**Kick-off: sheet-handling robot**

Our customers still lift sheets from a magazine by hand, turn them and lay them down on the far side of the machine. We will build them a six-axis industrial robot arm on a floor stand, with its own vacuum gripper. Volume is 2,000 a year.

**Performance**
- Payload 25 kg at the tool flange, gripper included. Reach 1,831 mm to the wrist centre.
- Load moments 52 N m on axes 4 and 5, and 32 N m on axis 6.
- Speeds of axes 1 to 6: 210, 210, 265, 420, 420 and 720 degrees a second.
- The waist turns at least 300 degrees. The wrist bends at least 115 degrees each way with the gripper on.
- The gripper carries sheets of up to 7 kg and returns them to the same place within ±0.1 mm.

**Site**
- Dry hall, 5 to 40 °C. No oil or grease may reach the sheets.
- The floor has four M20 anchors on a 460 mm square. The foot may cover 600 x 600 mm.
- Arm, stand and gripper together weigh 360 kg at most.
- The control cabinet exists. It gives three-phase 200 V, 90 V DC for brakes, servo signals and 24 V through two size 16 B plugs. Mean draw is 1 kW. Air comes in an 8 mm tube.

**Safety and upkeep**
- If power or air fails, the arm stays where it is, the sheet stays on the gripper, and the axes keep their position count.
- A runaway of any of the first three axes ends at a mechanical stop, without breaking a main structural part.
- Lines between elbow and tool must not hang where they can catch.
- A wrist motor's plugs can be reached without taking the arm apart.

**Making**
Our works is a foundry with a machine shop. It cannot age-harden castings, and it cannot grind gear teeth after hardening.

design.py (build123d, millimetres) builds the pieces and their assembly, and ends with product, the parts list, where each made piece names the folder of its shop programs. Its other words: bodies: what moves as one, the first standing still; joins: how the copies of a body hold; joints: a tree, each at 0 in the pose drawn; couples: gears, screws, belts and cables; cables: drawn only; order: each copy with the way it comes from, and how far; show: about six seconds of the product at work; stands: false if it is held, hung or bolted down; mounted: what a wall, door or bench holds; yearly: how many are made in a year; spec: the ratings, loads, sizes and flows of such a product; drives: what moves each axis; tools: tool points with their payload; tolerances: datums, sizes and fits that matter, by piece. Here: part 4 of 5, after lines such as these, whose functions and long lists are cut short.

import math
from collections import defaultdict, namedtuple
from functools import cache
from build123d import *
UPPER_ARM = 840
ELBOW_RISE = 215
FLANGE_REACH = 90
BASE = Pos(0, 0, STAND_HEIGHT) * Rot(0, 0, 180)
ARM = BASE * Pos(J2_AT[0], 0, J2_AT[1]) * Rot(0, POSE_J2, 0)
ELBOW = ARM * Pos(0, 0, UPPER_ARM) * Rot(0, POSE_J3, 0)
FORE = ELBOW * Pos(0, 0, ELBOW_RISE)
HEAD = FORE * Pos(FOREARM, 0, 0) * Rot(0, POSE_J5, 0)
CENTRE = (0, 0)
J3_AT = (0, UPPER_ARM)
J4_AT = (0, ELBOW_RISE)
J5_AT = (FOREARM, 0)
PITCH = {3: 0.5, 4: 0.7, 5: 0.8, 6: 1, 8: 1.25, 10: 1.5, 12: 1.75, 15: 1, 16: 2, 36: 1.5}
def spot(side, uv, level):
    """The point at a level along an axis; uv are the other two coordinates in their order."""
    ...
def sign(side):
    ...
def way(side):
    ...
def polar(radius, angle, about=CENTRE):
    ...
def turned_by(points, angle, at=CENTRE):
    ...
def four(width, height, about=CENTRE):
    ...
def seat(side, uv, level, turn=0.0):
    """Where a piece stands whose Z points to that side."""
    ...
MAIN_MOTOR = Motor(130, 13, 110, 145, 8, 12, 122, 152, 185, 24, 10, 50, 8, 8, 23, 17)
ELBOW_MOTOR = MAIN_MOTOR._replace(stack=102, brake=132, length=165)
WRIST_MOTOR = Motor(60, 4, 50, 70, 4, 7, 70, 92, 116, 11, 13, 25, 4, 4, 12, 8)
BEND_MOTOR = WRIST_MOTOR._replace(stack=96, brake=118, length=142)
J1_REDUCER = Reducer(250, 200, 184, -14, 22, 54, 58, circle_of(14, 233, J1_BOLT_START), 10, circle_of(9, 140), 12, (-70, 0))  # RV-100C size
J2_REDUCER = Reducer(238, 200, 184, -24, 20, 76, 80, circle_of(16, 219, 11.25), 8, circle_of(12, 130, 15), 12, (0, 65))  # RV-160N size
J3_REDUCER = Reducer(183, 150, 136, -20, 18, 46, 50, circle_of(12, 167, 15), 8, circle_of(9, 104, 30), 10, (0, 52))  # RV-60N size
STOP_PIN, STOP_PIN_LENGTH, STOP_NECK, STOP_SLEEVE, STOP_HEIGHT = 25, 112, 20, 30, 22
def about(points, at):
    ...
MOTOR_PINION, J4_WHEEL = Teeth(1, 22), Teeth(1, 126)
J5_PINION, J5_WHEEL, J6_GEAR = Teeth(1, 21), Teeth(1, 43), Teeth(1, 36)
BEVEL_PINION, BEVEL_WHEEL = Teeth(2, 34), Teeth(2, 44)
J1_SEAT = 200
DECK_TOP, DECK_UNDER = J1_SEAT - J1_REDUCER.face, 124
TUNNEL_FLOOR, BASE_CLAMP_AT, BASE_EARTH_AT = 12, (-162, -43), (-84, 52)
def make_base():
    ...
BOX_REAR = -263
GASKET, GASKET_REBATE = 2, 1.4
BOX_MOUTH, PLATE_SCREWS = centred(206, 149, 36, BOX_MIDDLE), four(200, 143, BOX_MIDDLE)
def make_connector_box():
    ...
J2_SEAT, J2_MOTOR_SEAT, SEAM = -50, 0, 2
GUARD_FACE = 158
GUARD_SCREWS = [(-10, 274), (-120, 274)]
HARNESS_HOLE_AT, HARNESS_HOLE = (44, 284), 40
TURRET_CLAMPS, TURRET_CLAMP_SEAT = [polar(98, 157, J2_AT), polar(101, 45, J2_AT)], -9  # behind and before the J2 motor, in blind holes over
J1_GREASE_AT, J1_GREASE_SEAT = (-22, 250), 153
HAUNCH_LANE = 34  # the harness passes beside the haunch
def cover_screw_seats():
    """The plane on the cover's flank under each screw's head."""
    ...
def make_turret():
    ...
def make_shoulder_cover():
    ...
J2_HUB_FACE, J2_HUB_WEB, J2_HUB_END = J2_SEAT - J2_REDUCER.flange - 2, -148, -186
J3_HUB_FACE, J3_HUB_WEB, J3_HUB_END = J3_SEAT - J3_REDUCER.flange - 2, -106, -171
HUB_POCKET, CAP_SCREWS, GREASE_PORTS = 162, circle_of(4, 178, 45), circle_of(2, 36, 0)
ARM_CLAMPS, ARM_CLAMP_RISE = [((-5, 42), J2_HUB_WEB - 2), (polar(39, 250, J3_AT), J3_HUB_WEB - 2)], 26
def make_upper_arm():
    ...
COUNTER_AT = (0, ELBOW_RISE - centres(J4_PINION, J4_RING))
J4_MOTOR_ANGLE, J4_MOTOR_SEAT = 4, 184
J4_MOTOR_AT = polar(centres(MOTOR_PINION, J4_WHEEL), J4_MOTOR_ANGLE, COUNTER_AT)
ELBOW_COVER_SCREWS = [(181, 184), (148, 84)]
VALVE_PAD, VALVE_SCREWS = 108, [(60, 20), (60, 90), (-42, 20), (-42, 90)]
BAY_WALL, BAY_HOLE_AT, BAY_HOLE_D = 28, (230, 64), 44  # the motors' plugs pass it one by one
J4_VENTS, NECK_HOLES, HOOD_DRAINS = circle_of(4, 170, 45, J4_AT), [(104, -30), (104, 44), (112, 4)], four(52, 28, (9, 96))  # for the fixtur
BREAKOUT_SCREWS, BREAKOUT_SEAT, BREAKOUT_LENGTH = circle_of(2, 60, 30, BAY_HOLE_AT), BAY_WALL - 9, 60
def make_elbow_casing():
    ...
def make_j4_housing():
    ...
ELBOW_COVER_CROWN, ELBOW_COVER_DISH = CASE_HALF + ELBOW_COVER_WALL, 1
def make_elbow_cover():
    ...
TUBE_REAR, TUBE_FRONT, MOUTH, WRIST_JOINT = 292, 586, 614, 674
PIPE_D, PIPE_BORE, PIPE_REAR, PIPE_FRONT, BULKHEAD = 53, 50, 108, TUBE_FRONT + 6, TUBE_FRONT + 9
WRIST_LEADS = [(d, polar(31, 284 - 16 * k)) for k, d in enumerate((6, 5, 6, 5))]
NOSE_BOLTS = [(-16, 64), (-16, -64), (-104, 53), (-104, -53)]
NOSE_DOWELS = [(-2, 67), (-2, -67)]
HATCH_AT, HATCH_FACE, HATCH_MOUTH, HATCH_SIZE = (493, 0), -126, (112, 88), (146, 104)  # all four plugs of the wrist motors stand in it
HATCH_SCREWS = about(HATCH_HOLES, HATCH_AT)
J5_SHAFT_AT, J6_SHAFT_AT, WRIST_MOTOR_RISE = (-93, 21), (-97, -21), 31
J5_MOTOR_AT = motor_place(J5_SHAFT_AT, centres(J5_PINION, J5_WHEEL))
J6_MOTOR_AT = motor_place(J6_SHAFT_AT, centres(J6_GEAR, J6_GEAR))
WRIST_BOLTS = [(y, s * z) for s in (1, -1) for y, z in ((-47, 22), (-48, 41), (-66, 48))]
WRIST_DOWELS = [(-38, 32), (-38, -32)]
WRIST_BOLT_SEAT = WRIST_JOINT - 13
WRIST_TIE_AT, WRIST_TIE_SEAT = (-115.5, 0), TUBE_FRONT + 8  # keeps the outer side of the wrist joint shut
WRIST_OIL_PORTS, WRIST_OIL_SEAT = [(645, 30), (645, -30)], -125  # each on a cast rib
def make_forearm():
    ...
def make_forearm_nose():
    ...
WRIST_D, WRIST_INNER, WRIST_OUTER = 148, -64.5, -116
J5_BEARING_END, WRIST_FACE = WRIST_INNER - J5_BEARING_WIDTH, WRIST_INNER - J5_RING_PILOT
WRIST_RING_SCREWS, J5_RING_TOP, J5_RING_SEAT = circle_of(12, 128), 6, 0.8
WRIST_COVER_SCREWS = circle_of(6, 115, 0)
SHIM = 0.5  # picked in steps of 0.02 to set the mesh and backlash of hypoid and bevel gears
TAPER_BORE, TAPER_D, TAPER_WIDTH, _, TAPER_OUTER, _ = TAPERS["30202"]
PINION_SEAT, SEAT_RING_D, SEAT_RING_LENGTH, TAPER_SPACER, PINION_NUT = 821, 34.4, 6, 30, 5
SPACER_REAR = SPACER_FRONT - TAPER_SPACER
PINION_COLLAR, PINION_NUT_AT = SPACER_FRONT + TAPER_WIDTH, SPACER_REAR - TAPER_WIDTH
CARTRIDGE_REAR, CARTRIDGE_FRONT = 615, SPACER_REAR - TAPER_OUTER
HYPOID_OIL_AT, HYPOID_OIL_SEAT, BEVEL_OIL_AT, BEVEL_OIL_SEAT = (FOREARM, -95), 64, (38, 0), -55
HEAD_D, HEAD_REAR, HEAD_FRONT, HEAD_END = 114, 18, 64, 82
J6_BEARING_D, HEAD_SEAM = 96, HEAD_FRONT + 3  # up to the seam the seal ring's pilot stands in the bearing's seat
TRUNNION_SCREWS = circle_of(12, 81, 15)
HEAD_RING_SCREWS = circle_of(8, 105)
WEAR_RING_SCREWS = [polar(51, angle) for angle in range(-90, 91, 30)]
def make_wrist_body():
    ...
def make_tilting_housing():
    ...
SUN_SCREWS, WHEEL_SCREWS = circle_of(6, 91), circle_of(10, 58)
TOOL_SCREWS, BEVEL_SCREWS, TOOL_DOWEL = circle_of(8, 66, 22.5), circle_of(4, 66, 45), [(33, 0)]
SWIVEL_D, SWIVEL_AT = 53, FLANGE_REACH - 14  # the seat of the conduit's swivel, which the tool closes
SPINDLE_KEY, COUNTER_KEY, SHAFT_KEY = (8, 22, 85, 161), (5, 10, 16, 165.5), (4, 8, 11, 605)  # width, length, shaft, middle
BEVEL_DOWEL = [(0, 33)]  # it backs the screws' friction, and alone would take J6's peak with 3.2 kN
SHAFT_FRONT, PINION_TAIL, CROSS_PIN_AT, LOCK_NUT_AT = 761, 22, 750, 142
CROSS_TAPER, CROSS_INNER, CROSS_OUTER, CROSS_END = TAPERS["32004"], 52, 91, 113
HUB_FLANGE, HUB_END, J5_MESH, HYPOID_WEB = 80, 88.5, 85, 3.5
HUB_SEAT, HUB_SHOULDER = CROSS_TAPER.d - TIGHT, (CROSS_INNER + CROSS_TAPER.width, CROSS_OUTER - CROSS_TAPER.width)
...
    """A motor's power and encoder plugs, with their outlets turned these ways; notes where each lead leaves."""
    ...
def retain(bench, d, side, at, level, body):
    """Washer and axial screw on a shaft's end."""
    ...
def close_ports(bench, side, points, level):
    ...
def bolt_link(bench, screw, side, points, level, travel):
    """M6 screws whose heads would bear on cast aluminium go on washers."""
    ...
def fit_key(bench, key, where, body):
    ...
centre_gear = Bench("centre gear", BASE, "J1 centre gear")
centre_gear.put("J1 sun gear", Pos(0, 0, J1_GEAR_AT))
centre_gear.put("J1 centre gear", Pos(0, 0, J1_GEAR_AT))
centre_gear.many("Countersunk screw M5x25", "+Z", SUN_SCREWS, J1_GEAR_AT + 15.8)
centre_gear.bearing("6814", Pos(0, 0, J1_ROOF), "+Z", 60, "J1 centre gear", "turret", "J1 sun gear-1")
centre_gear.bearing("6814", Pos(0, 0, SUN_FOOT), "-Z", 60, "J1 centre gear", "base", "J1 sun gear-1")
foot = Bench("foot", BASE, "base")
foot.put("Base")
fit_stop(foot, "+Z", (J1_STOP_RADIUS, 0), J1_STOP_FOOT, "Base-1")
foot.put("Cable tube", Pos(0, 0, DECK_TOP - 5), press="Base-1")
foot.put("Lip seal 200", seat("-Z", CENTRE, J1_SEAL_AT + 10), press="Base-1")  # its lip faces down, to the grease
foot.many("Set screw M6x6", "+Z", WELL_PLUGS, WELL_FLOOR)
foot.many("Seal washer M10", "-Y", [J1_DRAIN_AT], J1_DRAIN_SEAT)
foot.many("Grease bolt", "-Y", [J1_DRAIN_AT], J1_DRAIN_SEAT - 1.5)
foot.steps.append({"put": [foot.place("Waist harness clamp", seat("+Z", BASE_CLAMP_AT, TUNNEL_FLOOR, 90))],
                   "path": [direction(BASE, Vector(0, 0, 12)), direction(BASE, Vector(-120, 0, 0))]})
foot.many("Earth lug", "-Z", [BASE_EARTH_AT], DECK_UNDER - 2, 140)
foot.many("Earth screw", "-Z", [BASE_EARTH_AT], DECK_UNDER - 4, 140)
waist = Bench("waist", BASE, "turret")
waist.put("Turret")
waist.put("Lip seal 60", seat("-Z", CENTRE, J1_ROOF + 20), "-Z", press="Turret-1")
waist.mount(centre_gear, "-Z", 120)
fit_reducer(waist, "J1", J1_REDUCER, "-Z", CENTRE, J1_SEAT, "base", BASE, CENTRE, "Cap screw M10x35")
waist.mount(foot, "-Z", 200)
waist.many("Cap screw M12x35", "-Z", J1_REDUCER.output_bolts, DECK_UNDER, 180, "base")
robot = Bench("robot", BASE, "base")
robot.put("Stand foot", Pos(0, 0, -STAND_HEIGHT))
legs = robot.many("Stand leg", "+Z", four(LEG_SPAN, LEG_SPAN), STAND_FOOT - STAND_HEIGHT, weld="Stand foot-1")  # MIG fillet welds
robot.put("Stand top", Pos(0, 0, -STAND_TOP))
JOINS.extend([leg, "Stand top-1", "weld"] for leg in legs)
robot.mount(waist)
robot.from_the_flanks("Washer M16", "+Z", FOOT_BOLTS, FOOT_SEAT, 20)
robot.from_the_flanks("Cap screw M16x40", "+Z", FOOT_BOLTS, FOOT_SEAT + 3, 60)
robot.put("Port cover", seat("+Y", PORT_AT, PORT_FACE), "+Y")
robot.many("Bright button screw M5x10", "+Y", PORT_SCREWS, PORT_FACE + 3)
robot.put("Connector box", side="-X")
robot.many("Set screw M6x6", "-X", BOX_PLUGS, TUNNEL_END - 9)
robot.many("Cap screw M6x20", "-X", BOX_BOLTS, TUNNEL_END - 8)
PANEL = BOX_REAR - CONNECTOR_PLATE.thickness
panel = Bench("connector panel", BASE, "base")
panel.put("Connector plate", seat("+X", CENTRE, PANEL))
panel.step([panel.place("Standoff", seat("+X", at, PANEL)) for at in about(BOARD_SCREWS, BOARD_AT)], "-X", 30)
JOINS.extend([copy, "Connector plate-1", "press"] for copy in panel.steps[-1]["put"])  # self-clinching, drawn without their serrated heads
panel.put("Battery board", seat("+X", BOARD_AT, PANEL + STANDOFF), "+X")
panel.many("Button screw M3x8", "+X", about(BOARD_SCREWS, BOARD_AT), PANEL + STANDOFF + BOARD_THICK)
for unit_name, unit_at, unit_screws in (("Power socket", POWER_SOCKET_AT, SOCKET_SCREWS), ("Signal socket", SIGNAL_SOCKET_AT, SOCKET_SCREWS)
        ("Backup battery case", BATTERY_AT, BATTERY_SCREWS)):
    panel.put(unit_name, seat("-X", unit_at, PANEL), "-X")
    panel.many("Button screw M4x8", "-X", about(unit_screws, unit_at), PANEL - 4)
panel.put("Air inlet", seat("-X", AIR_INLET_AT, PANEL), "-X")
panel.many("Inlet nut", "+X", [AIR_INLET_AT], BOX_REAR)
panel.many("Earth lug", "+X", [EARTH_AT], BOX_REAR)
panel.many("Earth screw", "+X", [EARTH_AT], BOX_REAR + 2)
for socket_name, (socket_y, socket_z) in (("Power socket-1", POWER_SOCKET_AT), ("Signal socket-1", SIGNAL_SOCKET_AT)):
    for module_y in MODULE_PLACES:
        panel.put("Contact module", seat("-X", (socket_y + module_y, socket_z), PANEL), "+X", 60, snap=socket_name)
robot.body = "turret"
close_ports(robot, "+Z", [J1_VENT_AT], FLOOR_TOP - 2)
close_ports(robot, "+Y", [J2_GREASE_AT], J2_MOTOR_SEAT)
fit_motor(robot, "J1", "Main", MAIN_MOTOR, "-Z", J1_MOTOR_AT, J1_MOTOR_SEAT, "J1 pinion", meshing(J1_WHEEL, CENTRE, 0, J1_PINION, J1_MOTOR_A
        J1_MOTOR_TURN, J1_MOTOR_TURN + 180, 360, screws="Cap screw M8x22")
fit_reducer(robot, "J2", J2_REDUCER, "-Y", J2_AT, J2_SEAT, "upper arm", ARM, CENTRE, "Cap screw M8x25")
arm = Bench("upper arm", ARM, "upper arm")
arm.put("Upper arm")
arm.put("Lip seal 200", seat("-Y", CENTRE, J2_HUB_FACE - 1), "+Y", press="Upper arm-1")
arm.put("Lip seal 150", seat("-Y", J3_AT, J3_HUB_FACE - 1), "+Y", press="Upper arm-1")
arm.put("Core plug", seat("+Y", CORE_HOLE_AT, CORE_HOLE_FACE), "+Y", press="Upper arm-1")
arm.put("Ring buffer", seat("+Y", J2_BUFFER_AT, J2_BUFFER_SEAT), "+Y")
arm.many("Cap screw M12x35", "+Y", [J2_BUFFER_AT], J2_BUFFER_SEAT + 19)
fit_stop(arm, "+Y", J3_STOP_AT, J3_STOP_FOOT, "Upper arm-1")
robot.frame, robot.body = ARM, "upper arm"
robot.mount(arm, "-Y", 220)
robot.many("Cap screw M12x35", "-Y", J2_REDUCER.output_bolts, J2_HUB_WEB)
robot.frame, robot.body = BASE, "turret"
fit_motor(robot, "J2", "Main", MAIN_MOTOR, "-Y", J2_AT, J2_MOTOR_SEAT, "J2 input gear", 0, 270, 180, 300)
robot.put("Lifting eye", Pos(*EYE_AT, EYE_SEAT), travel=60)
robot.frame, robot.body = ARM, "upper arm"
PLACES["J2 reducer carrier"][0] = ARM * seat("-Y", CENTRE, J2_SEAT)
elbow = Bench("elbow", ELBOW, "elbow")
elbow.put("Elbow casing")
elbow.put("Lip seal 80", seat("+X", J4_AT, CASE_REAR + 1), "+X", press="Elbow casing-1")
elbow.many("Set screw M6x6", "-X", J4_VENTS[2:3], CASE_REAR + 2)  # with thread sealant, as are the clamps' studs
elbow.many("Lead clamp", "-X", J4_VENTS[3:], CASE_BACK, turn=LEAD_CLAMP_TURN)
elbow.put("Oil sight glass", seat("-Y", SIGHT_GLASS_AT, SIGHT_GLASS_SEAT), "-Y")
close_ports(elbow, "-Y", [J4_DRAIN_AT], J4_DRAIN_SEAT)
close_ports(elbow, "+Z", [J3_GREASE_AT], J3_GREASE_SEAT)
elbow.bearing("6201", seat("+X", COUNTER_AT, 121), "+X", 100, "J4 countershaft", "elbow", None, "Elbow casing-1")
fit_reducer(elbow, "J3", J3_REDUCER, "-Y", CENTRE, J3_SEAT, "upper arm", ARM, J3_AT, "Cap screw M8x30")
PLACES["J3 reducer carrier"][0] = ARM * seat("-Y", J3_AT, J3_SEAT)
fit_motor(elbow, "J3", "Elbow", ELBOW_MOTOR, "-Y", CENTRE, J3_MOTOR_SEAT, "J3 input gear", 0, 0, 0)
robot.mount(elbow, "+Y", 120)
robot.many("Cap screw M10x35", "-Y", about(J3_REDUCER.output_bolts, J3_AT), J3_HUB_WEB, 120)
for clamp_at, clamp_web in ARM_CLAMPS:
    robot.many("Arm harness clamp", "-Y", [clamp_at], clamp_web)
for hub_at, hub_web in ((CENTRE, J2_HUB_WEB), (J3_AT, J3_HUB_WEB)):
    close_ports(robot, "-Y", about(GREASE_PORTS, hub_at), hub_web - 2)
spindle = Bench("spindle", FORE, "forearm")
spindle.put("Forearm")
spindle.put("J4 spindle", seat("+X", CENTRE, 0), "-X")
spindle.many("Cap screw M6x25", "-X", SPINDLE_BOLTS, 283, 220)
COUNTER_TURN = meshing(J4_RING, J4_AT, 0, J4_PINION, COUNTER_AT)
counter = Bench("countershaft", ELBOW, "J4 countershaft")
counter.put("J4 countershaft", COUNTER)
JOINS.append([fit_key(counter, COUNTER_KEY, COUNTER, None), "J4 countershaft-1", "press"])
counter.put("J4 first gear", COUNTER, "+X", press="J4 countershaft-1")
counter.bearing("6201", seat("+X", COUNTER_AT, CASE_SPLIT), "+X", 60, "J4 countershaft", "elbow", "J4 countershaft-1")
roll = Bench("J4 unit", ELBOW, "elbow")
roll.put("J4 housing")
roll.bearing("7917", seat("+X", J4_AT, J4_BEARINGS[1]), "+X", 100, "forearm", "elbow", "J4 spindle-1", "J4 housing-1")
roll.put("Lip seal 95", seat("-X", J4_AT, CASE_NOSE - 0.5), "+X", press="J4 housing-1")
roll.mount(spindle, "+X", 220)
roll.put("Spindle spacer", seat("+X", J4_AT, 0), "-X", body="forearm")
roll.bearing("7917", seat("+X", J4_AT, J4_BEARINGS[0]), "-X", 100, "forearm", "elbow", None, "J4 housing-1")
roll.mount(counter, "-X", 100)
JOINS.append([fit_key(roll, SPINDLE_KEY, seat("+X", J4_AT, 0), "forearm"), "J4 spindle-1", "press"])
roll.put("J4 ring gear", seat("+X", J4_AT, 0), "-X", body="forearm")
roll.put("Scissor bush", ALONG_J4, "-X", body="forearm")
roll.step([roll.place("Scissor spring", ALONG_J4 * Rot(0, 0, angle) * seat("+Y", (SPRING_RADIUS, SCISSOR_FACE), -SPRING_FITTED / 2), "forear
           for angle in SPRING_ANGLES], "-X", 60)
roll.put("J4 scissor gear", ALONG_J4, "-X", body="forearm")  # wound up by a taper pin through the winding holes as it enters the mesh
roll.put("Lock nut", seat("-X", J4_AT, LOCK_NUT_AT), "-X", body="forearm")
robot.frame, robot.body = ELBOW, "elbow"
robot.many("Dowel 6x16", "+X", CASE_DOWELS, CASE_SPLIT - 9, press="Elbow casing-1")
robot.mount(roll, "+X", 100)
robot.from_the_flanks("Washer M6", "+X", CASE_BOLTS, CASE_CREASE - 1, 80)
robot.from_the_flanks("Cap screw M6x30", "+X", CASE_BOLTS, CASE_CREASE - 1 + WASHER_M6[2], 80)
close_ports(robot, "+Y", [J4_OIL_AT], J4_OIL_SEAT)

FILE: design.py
fit_motor(robot, "J4", "Wrist", WRIST_MOTOR, "-X", J4_MOTOR_AT, J4_MOTOR_SEAT, "Motor pinion",
        meshing(J4_WHEEL, COUNTER_AT, COUNTER_TURN, MOTOR_PINION, J4_MOTOR_AT), 270, 90, 150)

# The loom comes finished and tested. Its modules are led from the elbow through both caps, the upper arm, the turret and the J1 tube; then all is closed over it.
robot.put("Harness breakout", side="-Y", travel=50)
robot.many("Button screw M5x12", "-Y", BREAKOUT_SCREWS, BREAKOUT_SEAT - 4, 60)
plug_in(robot, "J3", (0, 3, -1), (0, -3, 1))
plug_in(robot, "J4", (1, 0, 0), (-1, -1, 0))
robot.put("Elbow cover", side="+Y")
robot.many("Button screw M5x10", "+Y", ELBOW_COVER_SCREWS, ELBOW_COVER_CROWN - ELBOW_COVER_DISH)
robot.frame, robot.body = FORE, "forearm"
robot.put("Pipe bush", seat("+X", CENTRE, 282), "+X", 330, press="J4 spindle-1")
robot.frame, robot.body = ARM, "upper arm"
for hub_at, hub_end in ((CENTRE, J2_HUB_END), (J3_AT, J3_HUB_END)):
    hub_cap = robot.put("Arm cable cover", seat("-Y", hub_at, hub_end), "-Y")
    robot.many("Button screw M5x10", "-Y", about(CAP_SCREWS, hub_at), hub_end - CAP_WALL)
    robot.put("Grommet", seat("-Y", hub_at, hub_end - CAP_HEIGHT), "-Y", snap=hub_cap)
robot.frame, robot.body = BASE, "turret"
robot.put("Harness bush", seat("-Y", HARNESS_HOLE_AT, J2_SEAT + 1), "-Y", press="Turret-1")
robot.steps.append({"put": [robot.place("Waist harness clamp", seat("+Y", TURRET_CLAMPS[0], TURRET_CLAMP_SEAT))],
                    "path": [direction(BASE, Vector(move)) for move in ((0, 10, 0), (0, 0, 30), (0, 220, 0))]})
robot.many("Arm harness clamp", "+Y", TURRET_CLAMPS[1:], TURRET_CLAMP_SEAT, 220, turn=45)
plug_in(robot, "J1", (0, 1, 1), (0, -1, 2))
plug_in(robot, "J2", (1, 0, 0), (0, -1, 4))
robot.put("Turret guard", side="+Y", travel=220)
robot.many("Button screw M5x10", "+Y", GUARD_SCREWS, GUARD_FACE + GUARD.thickness)
robot.put("Shoulder cover", side="+Y", travel=260)
for screw_seat in cover_screw_seats():
    robot.steps.append({"put": [robot.place("Button screw M5x12", screw_seat.location)], "from": direction(BASE, screw_seat.z_dir), "travel": 120})
robot.body = "base"
robot.put("Connector gasket", seat("+X", CENTRE, BOX_REAR + GASKET_REBATE - GASKET), "-X", glue="Connector box-1")
robot.mount(panel, "-X", 100)
robot.many("Button screw M5x10", "-X", PLATE_SCREWS, PANEL)

# Wrist
ALONG_J6, ALONG_J5 = seat("+X", CENTRE, 0), seat("-Y", CENTRE, 0)
output = Bench("flange", HEAD, "flange")
output.put("Tool flange", ALONG_J6)
output.put("Shim 80", seat("+X", CENTRE, HEAD_FRONT), "-X")
output.bearing("RA8008", seat("+X", CENTRE, HEAD_FRONT - 8), "-X", 60, "flange", "wrist")
output.many("Dowel 6x16", "-X", BEVEL_DOWEL, HEAD_FRONT + 1, press="Tool flange-1")
output.put("Bevel wheel", ALONG_J6, "-X")
output.many("Seal washer M5", "+X", BEVEL_SCREWS, 72)
output.many("Cap screw M5x25", "+X", BEVEL_SCREWS, 73)

head = Bench("head", HEAD, "wrist")
head.put("Tilting housing")
head.put("Lip seal 55", seat("+X", CENTRE, 20.5), "+X", press="Tilting housing-1")
head.mount(output, "+X", 80)
head.put("Wear sleeve", seat("-Y", CENTRE, -57.5), "-Y", press="Tilting housing-1")
head.put("Shim 90", seat("+Y", CENTRE, WRIST_INNER), "-Y")
close_ports(head, "-Z", [BEVEL_OIL_AT], BEVEL_OIL_SEAT)
head.put("O ring 97", seat("+X", CENTRE, HEAD_SEAM - 0.4), "+X")
head.put("J6 seal ring", ALONG_J6, "+X")
head.many("Cap screw M4x25", "+X", HEAD_RING_SCREWS, HEAD_END)
head.put("Lip seal 85", seat("-X", CENTRE, HEAD_END - 0.5), "+X", press="J6 seal ring-1")
head.put("Wear ring", seat("-X", CENTRE, HEAD_REAR), "-X")
head.many("Button screw M3x8", "-X", WEAR_RING_SCREWS, HEAD_REAR - 3)

CROSS_TURN = 180 / BEVEL_PINION.count
hub = Bench("J5 hub", HEAD, "wrist")
hub.put("J5 hub", ALONG_J5)
hub.bearing("32004", seat("-Y", CENTRE, -CROSS_INNER), "+Y", 50, "J6 cross shaft", "wrist", "Bevel pinion-1", "J5 hub-1")
hub.put("Preload ring", seat("-Y", CENTRE, -HUB_SHOULDER[0]), "-Y", body="J6 cross shaft")
hub.bearing("32004", seat("+Y", CENTRE, -CROSS_OUTER), "-Y", 50, "J6 cross shaft", "wrist", "Bevel pinion-1", "J5 hub-1")
hub.put("Shim 20", seat("+Y", CENTRE, -CROSS_INNER), "+Y", body="J6 cross shaft")
hub.put("Bevel pinion", seat("-Y", CENTRE, 0, CROSS_TURN), "+Y", body="J6 cross shaft")
hub.put("Shim 20", seat("-Y", CENTRE, -CROSS_OUTER), "-Y", body="J6 cross shaft")

wrist = Bench("wrist", FORE, "forearm")
wrist.put("Wrist body")
wrist.put("Shim 105", seat("-Y", J5_AT, J5_BEARING_END), "+Y")
wrist.bearing("SX011818", seat("-Y", J5_AT, WRIST_INNER), "+Y", 80, "wrist", "forearm")
wrist.put("O ring 116", seat("+Y", J5_AT, WRIST_FACE - 0.6), "+Y")
wrist.put("J5 seal ring", seat("+Y", J5_AT, WRIST_INNER), "+Y")
wrist.many("Cap screw M5x16", "+Y", about(WRIST_RING_SCREWS, J5_AT), WRIST_INNER + J5_RING_SEAT)
wrist.put("Lip seal 95 thin", seat("-Y", J5_AT, WRIST_INNER + J5_RING_TOP - 0.1), "+Y", press="J5 seal ring-1")
wrist.mount(head, "+Y", 100)
wrist.mount(hub, "-Y", 120)
wrist.frame = HEAD
wrist.many("Countersunk screw M4x16", "-Y", TRUNNION_SCREWS, 0.22 - HUB_FLANGE, body="wrist")
wrist.put("J5 wheel shim", seat("-Y", CENTRE, -HUB_FLANGE), "-Y", body="wrist")
wrist.put("J5 hypoid wheel", seat("-Y", CENTRE, -HUB_FLANGE - SHIM), "-Y", body="wrist")
wrist.many("Cap screw M5x12", "-Y", WHEEL_SCREWS, -HUB_FLANGE - SHIM - HYPOID_WEB, body="wrist")
wrist.frame = FORE
for axis_name, shaft_at, shaft_gear in (("J5", J5_SHAFT_AT, "J5 gear"), ("J6", J6_SHAFT_AT, "J6 gear")):
    cartridge, along = Bench(f"{axis_name} cartridge", FORE, f"{axis_name} shaft"), seat("+X", shaft_at, 0)
    hypoid_pinion = cartridge.put(f"{axis_name} hypoid pinion", along)
    cartridge.bearing("30202", seat("-X", shaft_at, PINION_COLLAR), "-X", 100, None, "forearm", hypoid_pinion)
    cartridge.put("Bearing spacer", seat("+X", shaft_at, SPACER_REAR), "-X", body="forearm")
    cartridge.bearing("30202", seat("+X", shaft_at, PINION_NUT_AT), "-X", 60, None, "forearm")
    cartridge.put("Pinion nut", seat("-X", shaft_at, PINION_NUT_AT), "-X", glue=hypoid_pinion)  # set to 0.2 N m of drag, on high-strength thread lock
    drive_shaft = cartridge.put("Wrist shaft", along, "-X", press=hypoid_pinion)
    cartridge.put("Cross pin", seat("+Y", (CROSS_PIN_AT, shaft_at[1]), shaft_at[0] - 8), "+Y", 40, press=drive_shaft)
    cartridge.put("Pinion cartridge", along, "-X", 200, "forearm")
    cartridge.bearing("6902", along * Pos(0, 0, CARTRIDGE_REAR), "-X", 40, None, "forearm", drive_shaft)
    cartridge.put("Spacer ring", seat("-X", shaft_at, CARTRIDGE_REAR), "-X")
    JOINS.append([fit_key(cartridge, SHAFT_KEY, along, None), drive_shaft, "press"])
    cartridge.put(shaft_gear, seat("-X", shaft_at, 611 + WRIST_MOTOR.collar), "-X", press=drive_shaft)
    retain(cartridge, 4, "-X", shaft_at, 598.7, None)
    wrist.put("Pinion seat ring", seat("-X", shaft_at, PINION_SEAT), "-X", 220)
    wrist.put("Shim 32", seat("-X", shaft_at, PINION_SEAT), "-X", 220)
    wrist.mount(cartridge, "-X", 220)
wrist.frame, wrist.body = HEAD, "J6 cross shaft"
wrist.put("Wheel carrier", seat("-Y", CENTRE, 0, CROSS_TURN), "-Y", press="Bevel pinion-1")
retain(wrist, 8, "-Y", CENTRE, -CROSS_END, None)
wrist.put("J6 hypoid wheel", seat("+Y", CENTRE, -CROSS_END, CROSS_TURN), "-Y")
wrist.many("Button screw M5x10", "-Y", turned_by(WHEEL_SCREWS, CROSS_TURN), -CROSS_END)
wrist.frame, wrist.body = FORE, "forearm"
wrist.put("O ring 105", seat("-Y", J5_AT, WRIST_OUTER + 0.6), "-Y")
wrist.put("Wrist cover", seat("-Y", J5_AT, WRIST_OUTER), "-Y")
wrist.many("Button screw M4x10", "-Y", about(WRIST_COVER_SCREWS, J5_AT), WRIST_OUTER - 4)
wrist.many("Dowel 6x16", "-X", WRIST_DOWELS, WRIST_JOINT + 9, press="Wrist body-1")
wrist.put("Forearm nose", side="-X")
bolt_link(wrist, "Cap screw M6x30", "-X", WRIST_BOLTS, WRIST_BOLT_SEAT, 130)
bolt_link(wrist, "Cap screw M6x100", "-X", [WRIST_TIE_AT], WRIST_TIE_SEAT, 130)
close_ports(wrist, "-Y", WRIST_OIL_PORTS, WRIST_OIL_SEAT)
for port_side in ("+Z", "-Z"):
    close_ports(wrist, port_side, [HYPOID_OIL_AT], sign(port_side) * HYPOID_OIL_SEAT)
fit_motor(wrist, "J5", "Bend", BEND_MOTOR, "+X", J5_MOTOR_AT, TUBE_FRONT, "J5 pinion",
        meshing(J5_WHEEL, J5_SHAFT_AT, 0, J5_PINION, J5_MOTOR_AT), 180, 180, 150)
fit_motor(wrist, "J6", "Bend", BEND_MOTOR, "+X", J6_MOTOR_AT, TUBE_FRONT, "J6 gear", meshing(J6_GEAR, J6_SHAFT_AT, 0, J6_GEAR, J6_MOTOR_AT), 180,
        180, 150)
robot.frame, robot.body = FORE, "forearm"
robot.many("Dowel 6x16", "+X", NOSE_DOWELS, TUBE_FRONT - 9, press="Forearm-1")
robot.mount(wrist, "+X", 150)
bolt_link(robot, "Cap screw M6x30", "+X", NOSE_BOLTS, TUBE_FRONT + 13, 110)
robot.put("Centre pipe", seat("+X", CENTRE, PIPE_REAR), "-X", 500, glue="Forearm nose-1")  # with retaining compound
plug_in(robot, "J5", (-2, 0, -1), (-2, 0, -1))
plug_in(robot, "J6", (-2, 0, 1), (-2, 0, 1))
robot.put("Forearm gasket", seat("-Y", HATCH_AT, HATCH_FACE + GASKET_REBATE), "-Y", glue="Forearm-1")
robot.put("Forearm cover", seat("-Y", HATCH_AT, HATCH_FACE), "-Y")
robot.many("Button screw M5x10", "-Y", HATCH_SCREWS, HATCH_FACE - HATCH.thickness)
robot.frame, robot.body = BASE, "turret"
robot.many("Seal washer M10", "+Y", [J1_GREASE_AT], J1_GREASE_SEAT)
robot.many("Grease bolt", "+Y", [J1_GREASE_AT], J1_GREASE_SEAT + 1.5)

# Valves and gripper
robot.frame, robot.body = ELBOW, "elbow"
robot.put("Valve bracket", seat("-Y", CENTRE, 0))
robot.many("Button screw M6x12", "+Z", VALVE_SCREWS, VALVE_DECK)
robot.put("Valve manifold")
robot.put("Vacuum ejector")
robot.many("Button screw M4x8", "+Z", MANIFOLD_SCREWS + EJECTOR_SCREWS, VALVE_DECK + 4)
robot.put("Filter regulator", side="-X")
robot.many("Button screw M4x8", "-X", REGULATOR_SCREWS, REGULATOR_FACE - 4)
robot.many("Washer M6", "-X", J4_VENTS[:2], CASE_BACK)
robot.put("Tube guide", seat("-Y", CENTRE, 0), "-X")
robot.many("Cap screw M6x16", "-X", J4_VENTS[1:2], GUIDE_FOOT - CAP_WALL / 2)
robot.many("Tool line clamp", "-X", J4_VENTS[:1], GUIDE_FOOT - CAP_WALL / 2, turn=90)
robot.put("Grommet", seat("-X", J4_AT, GUIDE_FACE - CAP_WALL / 2), "-X", snap="Tube guide-1")

robot.frame, robot.body = HEAD, "flange"
CHEEK_AT = (BLOCK_AT + (GRIPPER_DROP + BLOCK_THICK) / 2, 0)
CHEEK_FACE = BLOCK_SIZE[1] / 2 + CHEEK.thickness
CUP_AT = RAIL_AT + RAIL + CUP_BAR.thickness
robot.many("Dowel 6x16", "+X", TOOL_DOWEL, FLANGE_REACH - 9, press="Tool flange-1")
SWIVEL = seat("+X", CENTRE, SWIVEL_AT)
robot.step([robot.place("Conduit swivel", SWIVEL), robot.place("Conduit swivel insert", SWIVEL, "conduit end")], "+X", 60)
robot.put("Gripper block", seat("+X", CENTRE, BLOCK_AT), "+X")
robot.many("Cap screw M5x25", "+X", TOOL_SCREWS, BLOCK_AT + BLOCK_THICK)
for cheek_side in ("+Z", "-Z"):
    robot.put("Gripper cheek", seat(cheek_side, CHEEK_AT, sign(cheek_side) * BLOCK_SIZE[1] / 2), cheek_side)
    if cheek_side == "+Z":
        robot.many("Tool line clamp", "-Z", about([CHEEK_CLAMP_AT], CHEEK_AT), BLOCK_SIZE[1] / 2, turn=90)
        robot.put("Gripper block", seat("+X", CENTRE, BLOCK_AT + GRIPPER_DROP), "+X")
    robot.many("Cap screw M6x16", cheek_side, about(CHEEK_SCREWS, CHEEK_AT), sign(cheek_side) * CHEEK_FACE)
robot.put("Vacuum switch", seat("-Z", CHEEK_AT, -CHEEK_FACE), "-Z")

robot.many("Button screw M4x10", "-Z", [(CHEEK_AT[0] + u, -v) for u, v in SWITCH_SCREWS], -CHEEK_FACE - 4)
robot.step([robot.place("Gripper beam", Pos(RAIL_AT + RAIL / 2, s * RAIL_SPAN / 2) * Rot(0, 0, -90)) for s in (1, -1)], "+X", 60)
robot.put("Hold down", Pos(RAIL_AT + RAIL, 0) * Rot(0, 0, -90), "+X")
robot.many("Cap screw M6x40", "+X", four(RAIL_SPAN, RAIL_BOLT_SPAN), RAIL_AT + RAIL + HOLD_DOWN.thickness, 160)
robot.many("Cup bar", "+X", [(0, CUP_SPAN[1] / 2), (0, -CUP_SPAN[1] / 2)], RAIL_AT + RAIL)
robot.many("Cap screw M6x30", "-X", four(RAIL_SPAN, CUP_SPAN[1]), RAIL_AT + RAIL_SEAT)
CUPS = {f"cup {k + 1}": at for k, at in enumerate(four(*CUP_SPAN))}
for cup, cup_at in CUPS.items():
    stem_seat = seat("+X", cup_at, CUP_AT, math.degrees(math.atan2(-cup_at[1], cup_at[0])))
    _, plunger = robot.step([robot.place("Cup stem", stem_seat), robot.place("Cup plunger", stem_seat, cup)], "+X", 150)
    robot.put("Suction cup", seat("+X", cup_at, CUP_AT + CUP_STEM), "+X", body=cup, snap=plunger)

# ---------------------------------------------------------------- harness and air lines
FRAMES = {"base": BASE, "turret": BASE, "upper arm": ARM, "elbow": ELBOW, "forearm": FORE, "wrist": HEAD, "flange": HEAD}
BLUE, GREY = "#2f86d6 plastic", "#c4c4c0 plastic"


def run(body, *points):
    return [[body, point(FRAMES[body], *p)] for p in points]


def cable(d, through, finish="black rubber"):
    return {"d": d, "finish": finish, "through": through}


def bent(radius, *corners):
    """Even steps along straights through these corners, which bends of one radius join."""
    line = [Vector(corner) for corner in corners]
    edges, last = [], line[0]
    for a, p, b in zip(line, line[1:], line[2:]):
        u, v = (a - p).normalized(), (b - p).normalized()
        half = math.radians(u.get_angle(v)) / 2
        start, end = (p + leg * (radius / math.tan(half)) for leg in (u, v))
        edges += [Edge.make_line(last, start), Edge.make_tangent_arc(start, -u, end)]
        last = end
    path = Wire([*edges, Edge.make_line(last, line[-1])])
    steps = math.ceil(2 * path.length / radius)
    return [tuple(path @ (k / steps)) for k in range(steps + 1)]


def into(plug, straight):
    """A lead's last corner, and its end in the plug."""
    return (plug * Pos(straight, 0, 0)).position, plug.position


def beside(points, side, lane):
    """A line's points in a bundle that does not twist: at the start so far to one side of the middle line."""
    line, across, out = [Vector(p) for p in points], way(side), []
    for a, p, b in zip(line[:1] + line, line, line[1:] + line[-1:]):
        along = (b - a).normalized()
        across = (across - along * across.dot(along)).normalized()
        out.append(tuple(p + across * lane[0] + along.cross(across) * lane[1]))
    return out


# J1 twists its seven lines between two clamps that grip them, on the tunnel's floor and high in the turret: 560 apart, which makes 300 degrees a metre.
BASE_GRIP = Vector(*BASE_CLAMP_AT, TUNNEL_FLOOR + WAIST_CLAMP_RISE)
TURRET_GRIP, LOOP_GRIP = (spot("Y", at, TURRET_CLAMP_SEAT + rise) for at, rise in zip(TURRET_CLAMPS, (WAIST_CLAMP_RISE, ARM_CLAMP_RISE)))
WAIST_RUN = bent(60, BASE_GRIP - (6, 0, 0), BASE_GRIP + (40, 0, 0), (0, 0, BASE_GRIP.Z), (0, 0, 285), TURRET_GRIP - (0, 0, 65), TURRET_GRIP + (0, 0, 4))
MODULE_BACK = PANEL + SOCKET_DEPTH + 4
POWER_MODULES, SIGNAL_MODULES = ([(at[0] + y, at[1]) for y in MODULE_PLACES] for at in (POWER_SOCKET_AT, SIGNAL_SOCKET_AT))


def up_the_waist(d, module, lane, *corners):
    """From the connector plate through both clamps, and on round these corners in the turret."""
    line = beside(WAIST_RUN, "-Y", lane)
    line = (bent(3.5 * d, (MODULE_BACK, *module), (MODULE_BACK + 20, *module), Vector(line[0]) - (20, 0, 0), line[0])[:-1] + line
            + (bent(3.5 * d, line[-1], Vector(line[-1]) + (0, 0, 5.5 * d), *corners)[1:] if corners else []))
    return run("base", *[p for p in line if p[2] < J1_SEAT]) + run("turret", *[p for p in line if p[2] >= J1_SEAT])


# The harness's middle line: round the J2 motor, out under the J2 hub and in on the J2 axis, up the hollow arm, out on the J3 axis and round to the breakout.
MOTOR_LOOP = bent(52, WAIST_RUN[-1], TURRET_GRIP + (0, 0, 57), LOOP_GRIP + (-24, 0, 24), LOOP_GRIP + (19, 0, -19), (154, HAUNCH_LANE, 300), (44, HAUNCH_LANE, 294), (44, -42, 284))
SHOULDER_LOOP = [(44, -42, 284), (44, -62, 283), (44, -90, 274), (43, -122, 256), (42, -160, 246), (44, -210, 250), (52, -262, 280), (62, -288, 336),
                 (70, -272, 394), (74, -240, 419)]
HUB_MOUTHS = [(0, J2_HUB_END - CAP_HEIGHT, 0), (0, J3_HUB_END - CAP_HEIGHT, UPPER_ARM)]
ELBOW_LOOP = [(10, -232, 3), (50, -272, 14), (115, -284, 32), (185, -250, 52), (222, -180, 62), (230, -100, 64),
              tuple(spot("Y", BAY_HOLE_AT, BREAKOUT_SEAT - BREAKOUT_LENGTH))]


def up_the_arm(lane):
    lower, upper = [(at[0], web - ARM_CLAMP_RISE, at[1]) for at, web in ARM_CLAMPS]
    inside = [HUB_MOUTHS[0], (-1, -189, 14), lower, (-14, -164, 84), (-36, -157, 140), (-75, -142, 300), (-88, -140, 480), (-68, -138, 640),
              (-30, -136, 716), (-14, -133, 766), upper, (-5, -150, 830), (0, -176, UPPER_ARM), HUB_MOUTHS[1]]
    return (run("turret", *beside(MOTOR_LOOP, "-Y", lane)[2:-1], *beside(SHOULDER_LOOP, "X", lane))
            + run("upper arm", *beside(inside, "X", lane)) + run("elbow", *beside(ELBOW_LOOP, "Z", lane)))


def from_breakout(place, out=38, radius=13):
    x, z = polar(radius, 40 * place, BAY_HOLE_AT)
    return (x, BREAKOUT_SEAT, z), (x, out, z)


def under_the_case(place, y, z, radius=13):
    """The corners from the breakout to a lane between gear case and elbow cover."""
    return *from_breakout(place, radius=radius), (222, y, z + 9), (184, y, z)


def to_the_wrist(k, plug, straight):
    """Under the gear case, up its back to the clamp, and between spindle and centre pipe, where J4 winds the slack, to the bush that holds it."""
    d, (y, z) = WRIST_LEADS[k]
    deep, aside = polar(4, 90 * k)
    lane = (111 - 5 * k, 46 - 6 * k)
    clamp = Vector(CASE_BACK - LEAD_CLAMP_RISE + deep, *polar(aside, LEAD_CLAMP_TURN, J4_VENTS[3]))
    through = Vector(0, *polar(16, LEAD_CLAMP_TURN + 90))
    corner, end = into(plug, straight)
    return cable(d, run("elbow", *bent(20, *under_the_case(3 + k, *lane), (clamp.X, *lane), clamp - through, clamp + through,
                                       (48, y, ELBOW_RISE + z - 12), (112, y, ELBOW_RISE + z - 1), (135, y, ELBOW_RISE + z)))
                 + run("forearm", *bent(30, (240, y, z), (325, y, z), (360, *polar(50, 262 - 11 * k)), (400, -80, corner.Z), corner, end)))


# J5 draws the conduit up to 182 forward in the centre pipe. Behind it the tool's five lines lie in a set coil, which gives 290 and takes J4's and J6's twist.
# They are clamped on the elbow and in the gripper, so that no fitting or terminal is pulled
CONDUIT_REAR, COIL_REAR, COIL_RADIUS, COIL_TURNS = 392, 102, 20, 4
TOOL_LANE, TOOL_LANE_ANGLES = 6.8, (18, 162, 234, 306, 90)
ELBOW_GRIP = spot("X", J4_VENTS[0], GUIDE_FOOT - CAP_WALL / 2 - TOOL_CLAMP_RISE)
GRIPPER_GRIP = spot("Z", about([CHEEK_CLAMP_AT], CHEEK_AT)[0], BLOCK_SIZE[1] / 2 - TOOL_CLAMP_RISE)


def to_the_conduit(k, *corners):
    """From the valves round these corners, through clamp and guide, and along the coil."""
    angle, steps, ramp, coil = -TOOL_LANE_ANGLES[k], 8 * COIL_TURNS + 8, 8, []
    middle = bent(32, (COIL_REAR, *J4_AT), (ELBOW_GRIP.X - 4, *J4_AT), ELBOW_GRIP - (0, 26, 0), ELBOW_GRIP + (0, 6, 0))
    line = beside(middle, "Y", polar(TOOL_LANE, TOOL_LANE_ANGLES[k]))[::-1]
    for step in range(1, steps + 1):
        wound = min(1, step / ramp, (steps - step) / ramp)
        angle += 45 * wound
        radius = TOOL_LANE + (COIL_RADIUS - TOOL_LANE) * math.sin(wound * math.pi / 2) ** 2
        coil.append((COIL_REAR + (CONDUIT_REAR - COIL_REAR) * step / steps, *polar(radius, angle, J4_AT)))
    return run("elbow", *bent(26, *corners, Vector(line[0]) + (0, 42, 0), line[0])[:-1], *line, *coil)


def from_the_conduit(k):
    lane = Vector(0, *polar(TOOL_LANE, TOOL_LANE_ANGLES[k]))
    return [tuple(p + lane) for p in (Vector(FLANGE_REACH - 2, 0, 0), GRIPPER_GRIP - (8, 0, 0), GRIPPER_GRIP + (8, 0, 0))]


def to_a_cup(k, stem, y, z):
    """The tube, its Y-piece, and the branch to the cup's own channel of the sensor."""
    fork = [(x, y * share, z / 16) for x, share in ((200, 0.5), (224, 0.63))]
    port = (CHEEK_AT[0] + 32 + z / 6 + y / 9, 38, -72)
    return [cable(8, run("flange", *from_the_conduit(k), *fork, (290, y * 0.95, z / 9), (352, y * 1.3, z / 3), (368, y * 1.38, z * 0.62))
                  + [["flange", point(stem, 20, 0, STEM_PORT)]], BLUE),
            cable(12, run("flange", *fork), "white plastic"),
            cable(4, run("flange", fork[1], (port[0] + 14, 58, z / 12 - 10), (port[0] + 4, 68, -48), (port[0], 58, -70), port))]


CABLES = [
    cable(10, up_the_waist(10, POWER_MODULES[0], (2, -9.8), (-28, 148, 522), *into(PLUGS["J1"][0], 30))),
    cable(10, up_the_waist(10, POWER_MODULES[1], (0, 10), (60, 46, 515), (150, 46, 505), *into(PLUGS["J2"][0], 40))),
    cable(6, up_the_waist(6, SIGNAL_MODULES[1], (2.8, -2), *into(PLUGS["J1"][1], 32))),
    cable(6, up_the_waist(6, SIGNAL_MODULES[2], (-6, -10.4), *into(PLUGS["J2"][1], 52))),
    cable(15, up_the_waist(15, about([(MODULE_PITCH, 0)], POWER_SOCKET_AT)[0], (-7.5, 0)) + up_the_arm((-5.5, 0))),
    cable(11, up_the_waist(11, SIGNAL_MODULES[0], (8.5, 4.3)) + up_the_arm((7.5, 2.5))),
    cable(8, up_the_waist(8, AIR_INLET_AT, (9.7, -5.2)) + up_the_arm((4, -7))),
    # Outside the castings these three run in self-supporting spiral sleeves, whose ends are gripped and sealed by bush, grommets and breakout.
    cable(SLEEVE_D, run("turret", *SHOULDER_LOOP) + run("upper arm", HUB_MOUTHS[0]), "#26282a plastic"),
    cable(SLEEVE_D, run("upper arm", HUB_MOUTHS[1]) + run("elbow", *ELBOW_LOOP), "#26282a plastic"),
    # elbow: J3 and J4
    cable(8, run("elbow", *bent(28, *under_the_case(7, 86, 15), (142, 130, -18), *into(PLUGS["J3"][0], 31)))),
    cable(5, run("elbow", *bent(20, *under_the_case(8, 106, 22), *into(PLUGS["J3"][1], 36)))),
    cable(6, run("elbow", *bent(18, *from_breakout(0, 37.3), (280, 37.3, 62), *into(PLUGS["J4"][0], 19)))),
    cable(5, run("elbow", *bent(16, *from_breakout(1, 36), *into(PLUGS["J4"][1], 40)))),
    # wrist: J5 and J6
    *[to_the_wrist(k, plug, straight) for k, (plug, straight) in enumerate(zip(PLUGS["J6"] + PLUGS["J5"], (38, 16) * 2))],
    # encoder backup and earth
    *[cable(1.6, run("base", (PANEL + 36 + 4 * k, BATTERY_AT[0], 91), (PANEL + 35 + 3 * k, BATTERY_AT[0], 112),
        (PANEL + 24, BOARD_AT[0] + 24, 126 + 2 * k), (PANEL + 10, BOARD_AT[0] + 24, BOARD_AT[1] + 1.25 * k)), colour)
      for k, colour in ((1, "red plastic"), (-1, "black plastic"))],
    cable(4, run("base", (PANEL + 10, BOARD_AT[0] - 22, BOARD_AT[1]), (PANEL + 30, 4, 125), (PANEL + 40, -10, 104), (MODULE_BACK, *SIGNAL_MODULES[3]))),
    cable(4, run("base", (PANEL + SOCKET_DEPTH, -8, POWER_SOCKET_AT[1]), (PANEL + 32, 2, 32), (PANEL + 26, 22, 22), (BOX_REAR + 4, *EARTH_AT)), "green plastic"),
    cable(4, run("base", (BOX_REAR + 4, *EARTH_AT), (-238, 30, 22), (-212, 16, 32), (-170, 18, 56), (-104, 46, 96),
        (*BASE_EARTH_AT, DECK_UNDER - 6)), "green plastic"),
    # Tool conduit: held by the swivel in the flange. As J5 folds, it bows out of the open wrist, and its rear end slides in the centre pipe.
    # Its four tubes and the sensor's lead are drawn only up to its two mouths
    cable(44, run("forearm", (CONDUIT_REAR, 0, 0), (500, 0, 0), (600, 0, 0), (720, 2, 6))
          + run("wrist", (-30, 0, -2), (10, 0, 0), (45, 0, 0), (88, 0, 0)), "#26282a plastic"),
    # Air goes through the regulator to the ejector, and its vacuum through a non-return valve and one latching valve to each cup. Without power the ejector
    # runs on and the valves stay as they are; without air the non-return valve keeps the vacuum. Only a pulse on a valve's second coil vents its cup.
    cable(8, run("elbow", *bent(27, *under_the_case(0, 97, 17, 0), (104, 97, 17), (100, 112, 84), (99, 112, 216), (50, 112, 200), (3, 116, 124), (-100, 116, 112),
                                (-128, 116, 40), (-128, 82, 40))), BLUE),
    cable(8, run("elbow", *bent(27, (-128, 28, 40), (-128, -6, 40), (-88, -6, 130), (-88, 28, 130))), BLUE),
    cable(8, run("elbow", *bent(27, (-68, 42, VALVE_DECK + 48), (-68, 42, 172), (-96, 44, 228), (-19, 62, 228), (*VALVE_PORTS[0], VALVE_PORT_TOP))), BLUE),
    *[cable(8, to_the_conduit(k, (x, y + 17, VALVE_PORT_TOP), (x, y + 22, 240 - x)), BLUE) for k, (x, y) in enumerate(VALVE_PORTS)],
    *[line for k, (stem, at) in enumerate(zip(PLACES["Cup stem"], CUPS.values())) for line in to_a_cup(k, stem, *at)],
    # 24 V: from the breakout to the valves' terminal, and on to ejector and sensor
    cable(6, run("elbow", *bent(21, *under_the_case(2, 113, 33), (86, 113, 33), (86, 70, 124), (49, 70, 124)))),
    cable(4, run("elbow", (-22, 22, 124), (-30, 6, 130), (-80, 2, 150), (-108, 10, 158), tuple(spot("Y", EJECTOR_PLUG_AT, 28)))),
    cable(5, to_the_conduit(4, (49, 40, 124), (79, 40, 124), (70, 100, 200)), GREY),
    cable(5, run("flange", *from_the_conduit(4), (190, 46, 26), (250, 72, -10), (240, 66, -58), (CHEEK_AT[0] + 32, 38, -64)), GREY),
]

# ---------------------------------------------------------------- parts list
YELLOW, BLACK = "#f2d018 paint", "#232426 paint"
IRON, CAST_ALUMINIUM, ALUMINIUM, SHEET_ALUMINIUM = "ductile iron", "aluminium A356", "aluminium 6061-T6", "aluminium 5052-H32"
GEAR_STEEL, SHAFT_STEEL = "case-hardening steel 16MnCr5", "alloy steel 42CrMo4"

MAIN_MOTOR_NAME = "AC servo motor 200 V 3 kW 12 N m 5000 rpm, brake 18 N m, absolute encoder, oil seal"
ELBOW_MOTOR_NAME = "AC servo motor 200 V 1.5 kW 7 N m 5000 rpm, brake 8 N m, absolute encoder, oil seal"
WRIST_MOTOR_NAME = "AC servo motor 200 V 400 W 1.27 N m 5000 rpm, brake 1.3 N m, absolute encoder, oil seal"
BEND_MOTOR_NAME = "AC servo motor 200 V 600 W 1.91 N m 5000 rpm, brake 1.9 N m, absolute encoder, oil seal"
J1_REDUCER_NAME = "hollow cycloidal reducer RV-100C, ratio 36.75, with main bearings"
J2_REDUCER_NAME = "cycloidal reducer RV-160N, ratio 129, with main bearings"
J3_REDUCER_NAME = "cycloidal reducer RV-60N, ratio 101, with main bearings"
HYPOID_NAME = "hypoid reducer set 60:2, hardened and lapped"
STEM_NAME = "sprung stem M10, stroke 12, with push-in fitting 8"
SWIVEL_NAME = "swivel clamp for corrugated conduit 44"


def made(name, material, finish):
    return {"folder": name.lower().replace(" ", "_"), "material": material, "finish": finish}


def bought(name, finish, grams, material="steel", threads=()):
    return {"bought": name, "finish": finish, "material": material, "grams": grams, "threads": list(threads)}


def threads(points, d, start, end, male=False):
    return [{"male": male, "d": d, "pitch": PITCH[d], "from": [*at, start], "to": [*at, end]} for at in points]


def shaft_thread(motor):
    return threads([CENTRE], motor.tip_screw, motor.shaft_end, motor.shaft_end - 3 * motor.tip_screw)


def socket_thread(d, end):
    return [{"male": True, "d": d, "pitch": 1, "from": list(end), "to": list(end - Vector(PLUG_NUT[d] + 0.5, 0, 0))}]


def motor_plug(d, rating, grams):
    return bought(f"angled plug M{d} x 1, keyed, {rating}", "#232426 plastic", grams, "PA6-GF30",
                  [{"male": False, "d": d, "pitch": 1, "from": [0, 0, -PLUG_NUT[d]], "to": [0, 0, 0]}])


def output_threads(r):
    return threads(r.output_bolts, r.output_screw, r.face, r.face - 21)


def seats(cuts, *faces, position=0.05):
    """Every bored seat is held to IT7. The position of seats and dowel holes keeps the gears' centres; the links' lengths are calibrated in the controller."""
    bores = [{"at": list(spot(c.side, c.at[0], (c.top + c.floor) / 2)), "d": c.d, "size": "JS7" if c.d % 1 else "H7", "position": position}
             for c in cuts if c.kind == "bore"]
    dowels = [{"at": list(spot(c.side, at, (c.top + c.floor) / 2)), "d": c.d, "position": 0.04} for c in cuts if c.kind == "ream" for at in c.at]
    return {"general": "ISO 2768-mK", "features": bores + dowels + [{"at": list(at), "place": 0.03} for at in faces]}


def placed(name, piece):
    return [where * piece for where in PLACES[name]]


def hinge(name, on, moves, side, at, level, travel=None):
    joint = {"name": name, "type": "hinge", "on": on, "moves": moves, "at": point(FRAMES[on], spot(side, at, level)),
            "axis": direction(FRAMES[on], way(side))}
    return joint | ({"range": travel} if travel else {})


def shaft(name, on, side, at, level):
    return hinge(name, on, name, side, at, level)


def geared(follows, drive, ratio, follower, driver, **more):
    return {"follows": follows, "drive": drive, "ratio": ratio, "between": [follower, driver], **more}


def drive(joint, motor, copy, rated, peak, speed, **more):
    return {"joint": joint, "by": [f"{motor} motor stator-{copy}", f"{motor} motor rotor-{copy}"], "rated": rated, "peak": peak, "speed": speed,
            "brake": True, **more}


if __name__ == "__main__":
    assembly = Compound(children=[
        *placed("Base", make_base()),  # Base
        *placed("Connector box", make_connector_box()),  # Connector box
        *placed("Turret", make_turret()),  # Turret
        *placed("Shoulder cover", make_shoulder_cover()),  # Shoulder cover
        *placed("Upper arm", make_upper_arm()),  # Upper arm
        *placed("Arm cable cover", make_arm_cable_cover()),  # Arm cable cover
        *placed("Elbow casing", make_elbow_casing()),  # Elbow casing
        *placed("J4 housing", make_j4_housing()),  # J4 housing
        *placed("Elbow cover", make_elbow_cover()),  # Elbow cover
        *placed("Forearm", make_forearm()),  # Forearm
        *placed("Forearm nose", make_forearm_nose()),  # Forearm nose
        *placed("Forearm cover", make_forearm_cover()),  # Forearm cover
        *placed("Wrist body", make_wrist_body()),  # Wrist body
        *placed("Tilting housing", make_tilting_housing()),  # Tilting housing
        *placed("Cable tube", make_cable_tube()),  # Cable tube
        *placed("J1 centre gear", make_j1_centre_gear()),  # J1 centre gear
        *placed("J1 pinion", make_j1_pinion()),  # J1 pinion
        *placed("Motor pinion", make_motor_pinion()),  # Motor pinion
        *placed("J4 first gear", make_j4_first_gear()),  # J4 first gear
        *placed("J4 countershaft", make_j4_countershaft()),  # J4 countershaft
        *placed("J4 ring gear", make_j4_ring_gear()),  # J4 ring gear
        *placed("J4 scissor gear", make_j4_scissor_gear()),  # J4 scissor gear
        *placed("Scissor bush", make_scissor_bush()),  # Scissor bush
        *placed("Scissor spring", make_scissor_spring()),  # Scissor spring
        *placed("J5 pinion", make_j5_pinion()),  # J5 pinion
        *placed("J5 gear", make_j5_gear()),  # J5 gear
        *placed("J6 gear", make_j6_gear()),  # J6 gear
        *placed("J4 spindle", make_j4_spindle()),  # J4 spindle
        *placed("Spindle spacer", make_spindle_spacer()),  # Spindle spacer
        *placed("Centre pipe", make_centre_pipe()),  # Centre pipe
        *placed("Wrist shaft", make_wrist_shaft()),  # Wrist shaft
        *placed("Pinion cartridge", make_pinion_cartridge()),  # Pinion cartridge
        *placed("Bearing spacer", make_bearing_spacer()),  # Bearing spacer
        *placed("J5 seal ring", make_j5_seal_ring()),  # J5 seal ring
        *placed("J5 hub", make_j5_hub()),  # J5 hub
        *placed("J5 wheel shim", make_j5_wheel_shim()),  # J5 wheel shim
        *placed("Wheel carrier", make_wheel_carrier()),  # Wheel carrier
        *placed("Wrist cover", make_wrist_cover()),  # Wrist cover
        *placed("J6 seal ring", make_j6_seal_ring()),  # J6 seal ring
        *placed("Tool flange", make_tool_flange()),  # Tool flange
        *placed("Wear ring", make_wear_ring()),  # Wear ring
        *placed("Turret guard", make_turret_guard()),  # Turret guard
        *placed("Port cover", make_port_cover()),  # Port cover
        *placed("Connector plate", make_connector_plate()),  # Connector plate
        *placed("Battery board", make_battery_board()),  # Battery board
        *placed("Stand top", make_stand_top()),  # Stand top
        *placed("Stand foot", make_stand_foot()),  # Stand foot
        *placed("Stand leg", make_stand_leg()),  # Stand leg
        *placed("Valve bracket", make_valve_bracket()),  # Valve bracket
        *placed("Gripper block", make_gripper_block()),  # Gripper block
        *placed("Gripper cheek", make_gripper_cheek()),  # Gripper cheek
        *placed("Gripper beam", make_gripper_beam()),  # Gripper beam
        *placed("Cup bar", make_cup_bar()),  # Cup bar
        *placed("Hold down", make_hold_down()),  # Hold down
        *placed("Pinion seat ring", make_pinion_seat_ring()),  # Pinion seat ring
        *placed("Stop pin", make_stop_pin()),  # Stop pin
        *placed("Connector gasket", make_connector_gasket()),  # Connector gasket
        *placed("Forearm gasket", make_forearm_gasket()),  # Forearm gasket
        *placed("Tube guide", make_tube_guide()),  # Tube guide
        *placed("Main motor stator", make_stator(MAIN_MOTOR)),  # Main motor stator
        *placed("Main motor rotor", make_rotor(MAIN_MOTOR)),  # Main motor rotor
        *placed("Main motor brake", make_brake(MAIN_MOTOR)),  # Main motor brake
        *placed("Main motor encoder", make_encoder(MAIN_MOTOR)),  # Main motor encoder
        *placed("Elbow motor stator", make_stator(ELBOW_MOTOR)),  # Elbow motor stator
        *placed("Elbow motor rotor", make_rotor(ELBOW_MOTOR)),  # Elbow motor rotor
        *placed("Elbow motor brake", make_brake(ELBOW_MOTOR)),  # Elbow motor brake
        *placed("Elbow motor encoder", make_encoder(ELBOW_MOTOR)),  # Elbow motor encoder
        *placed("Wrist motor stator", make_stator(WRIST_MOTOR)),  # Wrist motor stator
        *placed("Wrist motor rotor", make_rotor(WRIST_MOTOR)),  # Wrist motor rotor
        *placed("Wrist motor brake", make_brake(WRIST_MOTOR)),  # Wrist motor brake
        *placed("Wrist motor encoder", make_encoder(WRIST_MOTOR)),  # Wrist motor encoder
        *placed("Bend motor stator", make_stator(BEND_MOTOR)),  # Bend motor stator
        *placed("Bend motor rotor", make_rotor(BEND_MOTOR)),  # Bend motor rotor
        *placed("Bend motor brake", make_brake(BEND_MOTOR)),  # Bend motor brake
        *placed("Bend motor encoder", make_encoder(BEND_MOTOR)),  # Bend motor encoder
        *placed("Motor plug M23", make_angled_plug(23)),  # Motor plug M23
        *placed("Motor plug M17", make_angled_plug(17)),  # Motor plug M17
        *placed("Motor plug M12", make_angled_plug(12)),  # Motor plug M12
        *placed("Motor plug M8", make_angled_plug(8)),  # Motor plug M8
        *placed("J1 reducer case", make_reducer_case(J1_REDUCER)),  # J1 reducer case
        *placed("J1 reducer carrier", make_reducer_carrier(J1_REDUCER)),  # J1 reducer carrier
        *placed("J2 reducer case", make_reducer_case(J2_REDUCER)),  # J2 reducer case
        *placed("J2 reducer carrier", make_reducer_carrier(J2_REDUCER)),  # J2 reducer carrier
        *placed("J3 reducer case", make_reducer_case(J3_REDUCER)),  # J3 reducer case
        *placed("J3 reducer carrier", make_reducer_carrier(J3_REDUCER)),  # J3 reducer carrier
        *placed("J1 sun gear", make_sun_gear()),  # J1 sun gear
        *placed("J2 input gear", make_input_gear()),  # J2 input gear
        *placed("J3 input gear", make_input_gear()),  # J3 input gear
        *placed("J5 hypoid wheel", make_hypoid_wheel(J5_MESH - HUB_FLANGE - SHIM)),  # J5 hypoid wheel
        *placed("J5 hypoid pinion", make_hypoid_pinion()),  # J5 hypoid pinion
        *placed("J6 hypoid wheel", make_hypoid_wheel(8)),  # J6 hypoid wheel
        *placed("J6 hypoid pinion", make_hypoid_pinion()),  # J6 hypoid pinion
        *placed("Bevel wheel", make_bevel_wheel()),  # Bevel wheel
        *placed("Bevel pinion", make_bevel_pinion()),  # Bevel pinion
        *placed("Bearing 6201 inner ring", make_inner_ring("6201")),  # Bearing 6201 inner ring
        *placed("Bearing 6201 outer ring", make_outer_ring("6201")),  # Bearing 6201 outer ring
        *placed("Bearing 6902 inner ring", make_inner_ring("6902")),  # Bearing 6902 inner ring
        *placed("Bearing 6902 outer ring", make_outer_ring("6902")),  # Bearing 6902 outer ring
        *placed("Bearing 30202 inner ring", make_taper_inner_ring("30202")),  # Bearing 30202 inner ring
        *placed("Bearing 30202 outer ring", make_taper_outer_ring("30202")),  # Bearing 30202 outer ring
        *placed("Bearing 32004 inner ring", make_taper_inner_ring("32004")),  # Bearing 32004 inner ring
        *placed("Bearing 32004 outer ring", make_taper_outer_ring("32004")),  # Bearing 32004 outer ring
        *placed("Bearing 6814 inner ring", make_inner_ring("6814")),  # Bearing 6814 inner ring
        *placed("Bearing 6814 outer ring", make_outer_ring("6814")),  # Bearing 6814 outer ring
        *placed("Bearing 7917 inner ring", make_inner_ring("7917")),  # Bearing 7917 inner ring
        *placed("Bearing 7917 outer ring", make_outer_ring("7917")),  # Bearing 7917 outer ring
        *placed("Bearing SX011818 inner ring", make_inner_ring("SX011818")),  # Bearing SX011818 inner ring
        *placed("Bearing SX011818 outer ring", make_outer_ring("SX011818")),  # Bearing SX011818 outer ring
        *placed("Bearing RA8008 inner ring", make_inner_ring("RA8008")),  # Bearing RA8008 inner ring
        *placed("Bearing RA8008 outer ring", make_outer_ring("RA8008")),  # Bearing RA8008 outer ring
        *placed("Lip seal 200", make_lip_seal(200, 220, 10)),  # Lip seal 200
        *placed("Lip seal 150", make_lip_seal(150, 170, 10)),  # Lip seal 150
        *placed("Lip seal 95", make_lip_seal(95, 120, 12)),  # Lip seal 95
        *placed("Lip seal 95 thin", make_lip_seal(95, 105, 5)),  # Lip seal 95 thin
        *placed("Lip seal 85", make_lip_seal(85, 95, 5)),  # Lip seal 85
        *placed("Lip seal 80", make_lip_seal(80, 100, 8)),  # Lip seal 80
        *placed("Lip seal 60", make_lip_seal(60, 72, 8)),  # Lip seal 60
        *placed("Lip seal 55", make_lip_seal(55, 63, 5)),  # Lip seal 55
        *placed("O ring 195", make_o_ring(195, 3)),  # O ring 195
        *placed("O ring 145", make_o_ring(145, 3)),  # O ring 145
        *placed("O ring 112", make_o_ring(112, 2.5)),  # O ring 112
        *placed("O ring 116", make_o_ring(116, 1.5)),  # O ring 116
        *placed("O ring 105", make_o_ring(105, 1.5)),  # O ring 105
        *placed("O ring 97", make_o_ring(97, 1)),  # O ring 97
        *placed("O ring 52", make_o_ring(52, 1.5)),  # O ring 52
        *placed("Pinion nut", make_lock_nut(TAPER_BORE, 25, PINION_NUT, 4)),  # Pinion nut
        *placed("Lock nut", make_lock_nut(85, 110, 16, 8)),  # Lock nut
        *placed("Key 4x8", make_key(4, 8)),  # Key 4x8
        *placed("Key 5x10", make_key(5, 10)),  # Key 5x10
        *placed("Key 8x22", make_key(8, 22)),  # Key 8x22
        *placed("End washer M4", make_ring(*END_WASHERS[4])),  # End washer M4
        *placed("End washer M8", make_ring(*END_WASHERS[8])),  # End washer M8
        *placed("Lifting eye", make_eye_bolt()),  # Lifting eye
        *placed("Stop buffer", make_ring(STOP_NECK - 0.5, STOP_SLEEVE, STOP_HEIGHT)),  # Stop buffer
        *placed("Ring buffer", make_ring_buffer()),  # Ring buffer
        *placed("Core plug", make_core_plug()),  # Core plug
        *placed("Grommet", make_grommet()),  # Grommet
